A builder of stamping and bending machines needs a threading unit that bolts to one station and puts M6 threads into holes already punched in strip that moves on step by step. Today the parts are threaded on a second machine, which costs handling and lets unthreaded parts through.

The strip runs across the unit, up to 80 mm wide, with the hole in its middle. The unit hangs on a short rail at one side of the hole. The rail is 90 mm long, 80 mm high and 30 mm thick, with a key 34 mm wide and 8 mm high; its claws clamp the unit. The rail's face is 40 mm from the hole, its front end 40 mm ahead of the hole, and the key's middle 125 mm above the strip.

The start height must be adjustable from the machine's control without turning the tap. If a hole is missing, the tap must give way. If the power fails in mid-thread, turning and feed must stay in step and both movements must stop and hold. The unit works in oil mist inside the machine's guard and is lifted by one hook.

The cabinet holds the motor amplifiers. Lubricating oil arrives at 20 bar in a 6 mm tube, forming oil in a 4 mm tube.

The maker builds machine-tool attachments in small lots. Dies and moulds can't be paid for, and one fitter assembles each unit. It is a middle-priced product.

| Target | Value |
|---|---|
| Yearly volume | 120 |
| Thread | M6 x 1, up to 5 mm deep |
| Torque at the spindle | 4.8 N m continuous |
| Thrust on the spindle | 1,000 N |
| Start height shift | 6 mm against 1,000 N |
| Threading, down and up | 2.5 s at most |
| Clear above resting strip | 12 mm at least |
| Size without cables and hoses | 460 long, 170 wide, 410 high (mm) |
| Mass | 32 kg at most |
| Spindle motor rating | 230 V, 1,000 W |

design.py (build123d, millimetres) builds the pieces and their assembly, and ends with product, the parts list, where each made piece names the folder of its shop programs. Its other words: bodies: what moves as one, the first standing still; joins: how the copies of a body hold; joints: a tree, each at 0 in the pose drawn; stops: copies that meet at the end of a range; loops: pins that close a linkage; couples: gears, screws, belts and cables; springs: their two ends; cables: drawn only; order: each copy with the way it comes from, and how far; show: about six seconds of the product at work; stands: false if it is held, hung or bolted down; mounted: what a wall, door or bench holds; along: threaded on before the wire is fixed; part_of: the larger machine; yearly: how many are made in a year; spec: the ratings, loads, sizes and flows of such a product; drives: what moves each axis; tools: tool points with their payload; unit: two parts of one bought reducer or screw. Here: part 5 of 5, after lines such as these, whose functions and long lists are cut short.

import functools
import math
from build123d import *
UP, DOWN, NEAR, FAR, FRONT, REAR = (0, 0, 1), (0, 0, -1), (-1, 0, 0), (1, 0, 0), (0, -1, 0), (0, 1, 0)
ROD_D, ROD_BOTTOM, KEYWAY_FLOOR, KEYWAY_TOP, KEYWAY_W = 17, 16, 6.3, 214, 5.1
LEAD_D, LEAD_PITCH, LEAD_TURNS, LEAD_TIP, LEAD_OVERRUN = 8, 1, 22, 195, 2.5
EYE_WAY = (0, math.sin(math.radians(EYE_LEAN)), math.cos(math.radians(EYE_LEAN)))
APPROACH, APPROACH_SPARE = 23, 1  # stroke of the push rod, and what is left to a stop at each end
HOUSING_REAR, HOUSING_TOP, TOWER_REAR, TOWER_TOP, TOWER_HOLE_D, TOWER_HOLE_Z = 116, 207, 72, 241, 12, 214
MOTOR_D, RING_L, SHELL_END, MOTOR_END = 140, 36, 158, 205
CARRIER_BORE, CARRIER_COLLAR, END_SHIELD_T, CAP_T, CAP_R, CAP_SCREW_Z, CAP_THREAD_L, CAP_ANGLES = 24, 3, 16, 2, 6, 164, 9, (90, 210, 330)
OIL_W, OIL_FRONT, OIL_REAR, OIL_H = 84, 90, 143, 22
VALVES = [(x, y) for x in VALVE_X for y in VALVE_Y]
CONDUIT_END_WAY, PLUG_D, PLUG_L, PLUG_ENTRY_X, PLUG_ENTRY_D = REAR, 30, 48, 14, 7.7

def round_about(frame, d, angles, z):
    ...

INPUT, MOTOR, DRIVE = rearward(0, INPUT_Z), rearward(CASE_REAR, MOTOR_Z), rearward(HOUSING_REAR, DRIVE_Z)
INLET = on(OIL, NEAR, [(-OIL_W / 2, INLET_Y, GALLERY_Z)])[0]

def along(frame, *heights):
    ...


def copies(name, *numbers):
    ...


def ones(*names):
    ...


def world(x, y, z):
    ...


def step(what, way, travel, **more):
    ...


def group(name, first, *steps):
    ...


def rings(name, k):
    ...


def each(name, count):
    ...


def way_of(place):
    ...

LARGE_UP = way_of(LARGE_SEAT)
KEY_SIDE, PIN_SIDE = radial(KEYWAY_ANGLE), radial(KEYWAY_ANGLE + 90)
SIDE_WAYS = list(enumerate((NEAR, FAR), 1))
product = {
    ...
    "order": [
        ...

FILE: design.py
        group("input sleeve", "Input sleeve-1",
              step("@input shaft", REAR, 70), step("Bore circlip-1", REAR, 30), step("Spacer-1", FRONT, 30), step("Spacer-2", REAR, 30), step(each("Gear key", 2), DOWN, 10),
              step("Mitre pinion-1", FRONT, 20), step("Spur wheel-1", REAR, 20), step("Gear circlip-1", FRONT, 6), step("Gear circlip-2", REAR, 6),
              step("Small O-ring-1", FRONT, 35), step("Large O-ring-1", REAR, 45)),
        step("@input sleeve", REAR, 45),
        step("Gear case-1", REAR, 50),
        step(each("Case screw", 4), REAR, 100),
        step("Grease plug-1", FAR, 10), step("Grease plug-2", REAR, 10),
        group("spindle rotor", "Motor shaft-1",
              step("Carrier key-1", DOWN, 12), step("Rotor carrier-1", REAR, 135), step("Spindle rotor-1", REAR, 130), step(rings("Rotor bearing", 1), FRONT, 50), step("Spindle brake key-1", DOWN, 10)),

        group("spindle motor", "Motor shell-1",
              step(ones("Spindle stator", "Spindle windings"), REAR, 100),
              group("front shield", "Motor shield-1", step("Motor seal-1", REAR, 55), step("Shield O-ring-1", FRONT, 12)), step("@front shield", FRONT, 15), step(each("Shell screw", 4), FRONT, 50),
              step("@spindle rotor", REAR, 225),
              group("tail", "End shield-1",
                    step("Tail shim-1", FRONT, 20), step("Tail wave washer-1", FRONT, 20), step(rings("Tail bearing", 1), FRONT, 20), step("Spacer-3", FRONT, 10),
                    step(ones("Spindle brake body", "Spindle brake rotor"), FRONT, 12), step(each("Spindle brake screw", 3), FRONT, 55), step(ones("Motor cap O-ring", "Shield lead bush"), REAR, 20)),
              step("@tail", REAR, 95), step(each("End shield screw", 4), REAR, 35),
              step(ones("Spindle encoder", "Spindle encoder hub"), REAR, 30), step(each("Spindle encoder screw", 2), REAR, 30), step("Encoder set screw-1", DOWN, 8),
              step("Motor cap-1", REAR, 50), *[step(f"Cap screw-{k}", way_of(at), 15) for k, at in enumerate(round_about(MOTOR, MOTOR_D, CAP_ANGLES, 0), 1)],
              step(each("Earth screw", 2), NEAR, 12), step("Gear key-3", DOWN, 10), step("Spur pinion-1", FRONT, 22), step("Gear circlip-3", FRONT, 6),
              step("Large box-1", LARGE_UP, 15), step("Large lead bush-1", LARGE_UP, 45), step("Large gland-1", FRONT, 16), step("Large terminal block-1", LARGE_UP, 30),
              step("Tooth washer-1", LARGE_UP, 30), step(ones("Earth lug", "Earth lug sleeve"), LARGE_UP, 30), step(ones("Large terminal screw", "Box earth screw"), LARGE_UP, 40),
              step("Large lid-1", LARGE_UP, 10), step(each("Large lid screw", 2), LARGE_UP, 45)),
        step("@spindle motor", REAR, 65),
        step(each("Shield screw", 4), FRONT, 80),
        group("nose", "Nose-1", step("Hub seal-1", UP, 12), step(ones("Dowel", "Nose O-ring", "Hub shim"), UP, 10),
              step("Oil nozzle-1", REAR, 48), step(["Swivel fitting-7", "Swivel collar-7"], REAR, 10)),
        step("@nose", DOWN, 15),
        step(each("Nose screw", 4), DOWN, 65),
        group("housing", "Central housing-1", step("Push rod bush-1", REAR, 35)),
        step(each("Foot shim", 2), UP, 5),
        step("@housing", UP, 20),
        step([*each("Toe screw", 2), *each("Foot screw", 2)], UP, 30),
        group("push rod", "Push rod-1", step("Wrist bush-1", NEAR, 20), step(ones("Ball screw", "Ball nut"), REAR, 20), step("Rod pin-1", NEAR, 22)),
        group("approach rotor", "Drive shaft-1", step("Approach rotor-1", REAR, 140)),
        # The bearings go in first, and take the rotor's journal 8 before its magnets reach the stator
        group("approach drive", "Drive shell-1",
              step(ones("Approach stator", "Approach windings"), FRONT, 80), step(rings("Rotor bearing", 2), REAR, 40), step(rings("Rotor bearing", 3), REAR, 30),
              step("@approach rotor", FRONT, 190), step("Drive shaft circlip-1", REAR, 80), step("@push rod", FRONT, 75), step(each("Ball nut screw", 4), FRONT, 50),
              step("Brake plate-1", REAR, 80), step(each("Brake plate screw", 3), REAR, 20), step("Brake key-1", DOWN, 6), step(ones("Brake body", "Brake rotor"), REAR, 60),
              step("Encoder plate-1", REAR, 35), step(each("Brake screw", 3), REAR, 45),
              step(ones("Approach encoder", "Approach encoder hub"), REAR, 30), step(each("Approach encoder screw", 2), REAR, 30), step("Encoder set screw-2", DOWN, 8),
              step("Seam O-ring-1", REAR, 70), step("Drive tube-1", REAR, 70),
              group("drive cap", "Drive cap-1", step("Drive cap O-ring-1", FRONT, 8)), step("@drive cap", REAR, 15), step(each("Tie screw", 2), REAR, 150),
              step(each("Small box", 2), NEAR, 10), step(each("Small lead bush", 2), NEAR, 45), step(each("Small gland", 2), FRONT, 12), step(each("Small terminal block", 2), NEAR, 30), step(each("Small terminal screw", 2), NEAR, 40),
              step(each("Small lid", 2), NEAR, 10), step(each("Small lid screw", 4), NEAR, 45)),
        step("@approach drive", REAR, 85),
        step(each("Drive screw", 4), FRONT, 75),
        step("Coupler-1", FRONT, 22),
        step("Wrist pin-1", FAR, 32),
        step("Coupler set screw-3", UP, 10),
        group("guide", "Guide bracket-1", step(each("Guide bush", 2), UP, 20), step(copies("Dowel", 4, 5), REAR, 10)),
        step("@guide", FRONT, 12),
        step(each("Ledge screw", 2), FRONT, 25),
        group("spindle", "Spindle-1",
              step("Disc circlip-1", DOWN, 140), step("Holder spring-1", DOWN, 90), step("Tap holder-1", DOWN, 40), step("Holder pin-1", PIN_SIDE, 20),
              step("Lead nut-1", UP, 16), step(each("Lead nut screw", 2), UP, 12)),
        step("Target disc-1", FAR, 50),
        step("@spindle", UP, 240),
        step("Disc set screw-1", KEY_SIDE, 20),
        step(ones("Collet", "Collet nut"), DOWN, 60), step("Tap-1", DOWN, 65),
        step(each("Return spring", 2), UP, 35),
        step("Lead screw-1", UP, 45),
        step("Lead screw plug-1", UP, 15),
        group("yoke", "Yoke body-1",
              step(each("Guide pin", 2), DOWN, 15), step("Yoke plug-1", REAR, 6), step("Yoke O-ring-1", DOWN, 5), step("Yoke bottom plate-1", DOWN, 55), step(each("Bottom plate screw", 2), DOWN, 20),
              step("Yoke top plate-1", UP, 10), step(each("Yoke screw", 2), UP, 30), step(["Swivel fitting-5", "Swivel collar-5"], DOWN, 8)),
        step("@yoke", UP, 80),
        step("Lock nut-1", UP, 15),
        *[s for k, way in SIDE_WAYS for s in (
            group(f"link {k}", f"Side link-{k}", step(copies("Link bush", 3 * k - 2, 3 * k - 1, 3 * k), way, 14), step(f"Roller pin-{k}", [-v for v in way], 14)),
            step(f"@link {k}", way, 15), step(f"Lower pin-{k}", way, 25))],
        step(each("Coupler set screw", 2), FRONT, 10),
        step("Fork-1", UP, 45),
        step([*each("Fork dowel", 2), *each("Fork screw", 2)], REAR, 35),
        *[s for k, way in SIDE_WAYS for s in (
            step(f"Pivot pin-{k}", way, 25), step(copies("Pivot screw", 3 * k - 2, 3 * k - 1, 3 * k), way, 14),
            *[step([f"Swivel fitting-{n}", f"Swivel collar-{n}"], way, 8) for n in (k, k + 2)], step([f"Straight fitting-{k}", f"Straight collar-{k}"], UP, 8))],
        group("distributor", "Oil distributor-1", step(each("Metering valve", len(VALVES)), UP, 10), step([*each("Gallery plug", 2), "Inlet fitting-1"], NEAR, 10),
              step(copies("Gallery plug", 3, 4), FAR, 10), step("Gallery plug-5", REAR, 10)),
        step("@distributor", REAR, 55),
        step(each("Distributor screw", 2), UP, 32),
        step("Lifting arm-1", EYE_WAY, 25),
        step(each("Arm screw", 2), EYE_WAY, 30),
        group("depth switch", "Depth bracket-1", step(["Proximity switch-2", "Switch cap-2"], NEAR, 22), step("Switch nut-3", NEAR, 42), step("Switch nut-4", FAR, 18)),
        step("@depth switch", NEAR, 25),
        step(each("Depth bracket screw", 2), NEAR, 16),
        step("Conduit stay-1", NEAR, 10),
        step(each("Stay screw", 2), NEAR, 12),
        step("Conduit fitting-1", REAR, 12),
        step("Conduit nut-1", FRONT, 9),
        step("Conduit-1", REAR, 10),
        step("Harness plug-1", CONDUIT_END_WAY, 10),
        step([*each("Cable tie", 3), *each("Conduit tie", 3)], UP, 5, in_place="tied"),
        step(each("Marker sleeve", 2), UP, 5, in_place="threaded"),
    ],
    "show": [
        {"move": {"approach": APPROACH}, "seconds": 0.8},
        {"move": {"tap": 360 * LEAD_TURNS}, "seconds": 2.4, "steady": True},
        {"move": {"tap": 0}, "seconds": 2, "steady": True},
        {"move": {"approach": 0}, "seconds": 0.8},
    ],
    "spec": {
        "grams": 28000,
        "volts": 230,
        "watts": 1000,
        "work": [{"drive": "approach", "by": "motor", "out": "yoke", "travel": 6, "newtons": 1000, "rated": 1700}],
        "loads": [{"joint": "hub", "newton_metres": 4.8}, {"on": "Spindle-1", "newtons": 1000, "way": UP, "at": world(0, 0, ROD_BOTTOM)}],
        "flows": [{"of": "oil", "bar": 20, "in": list(along(INLET, 1)[0]), "out": world(*VALVES[-1], HOUSING_TOP + OIL_H + 15), "bore": 1.5}],
    },
}
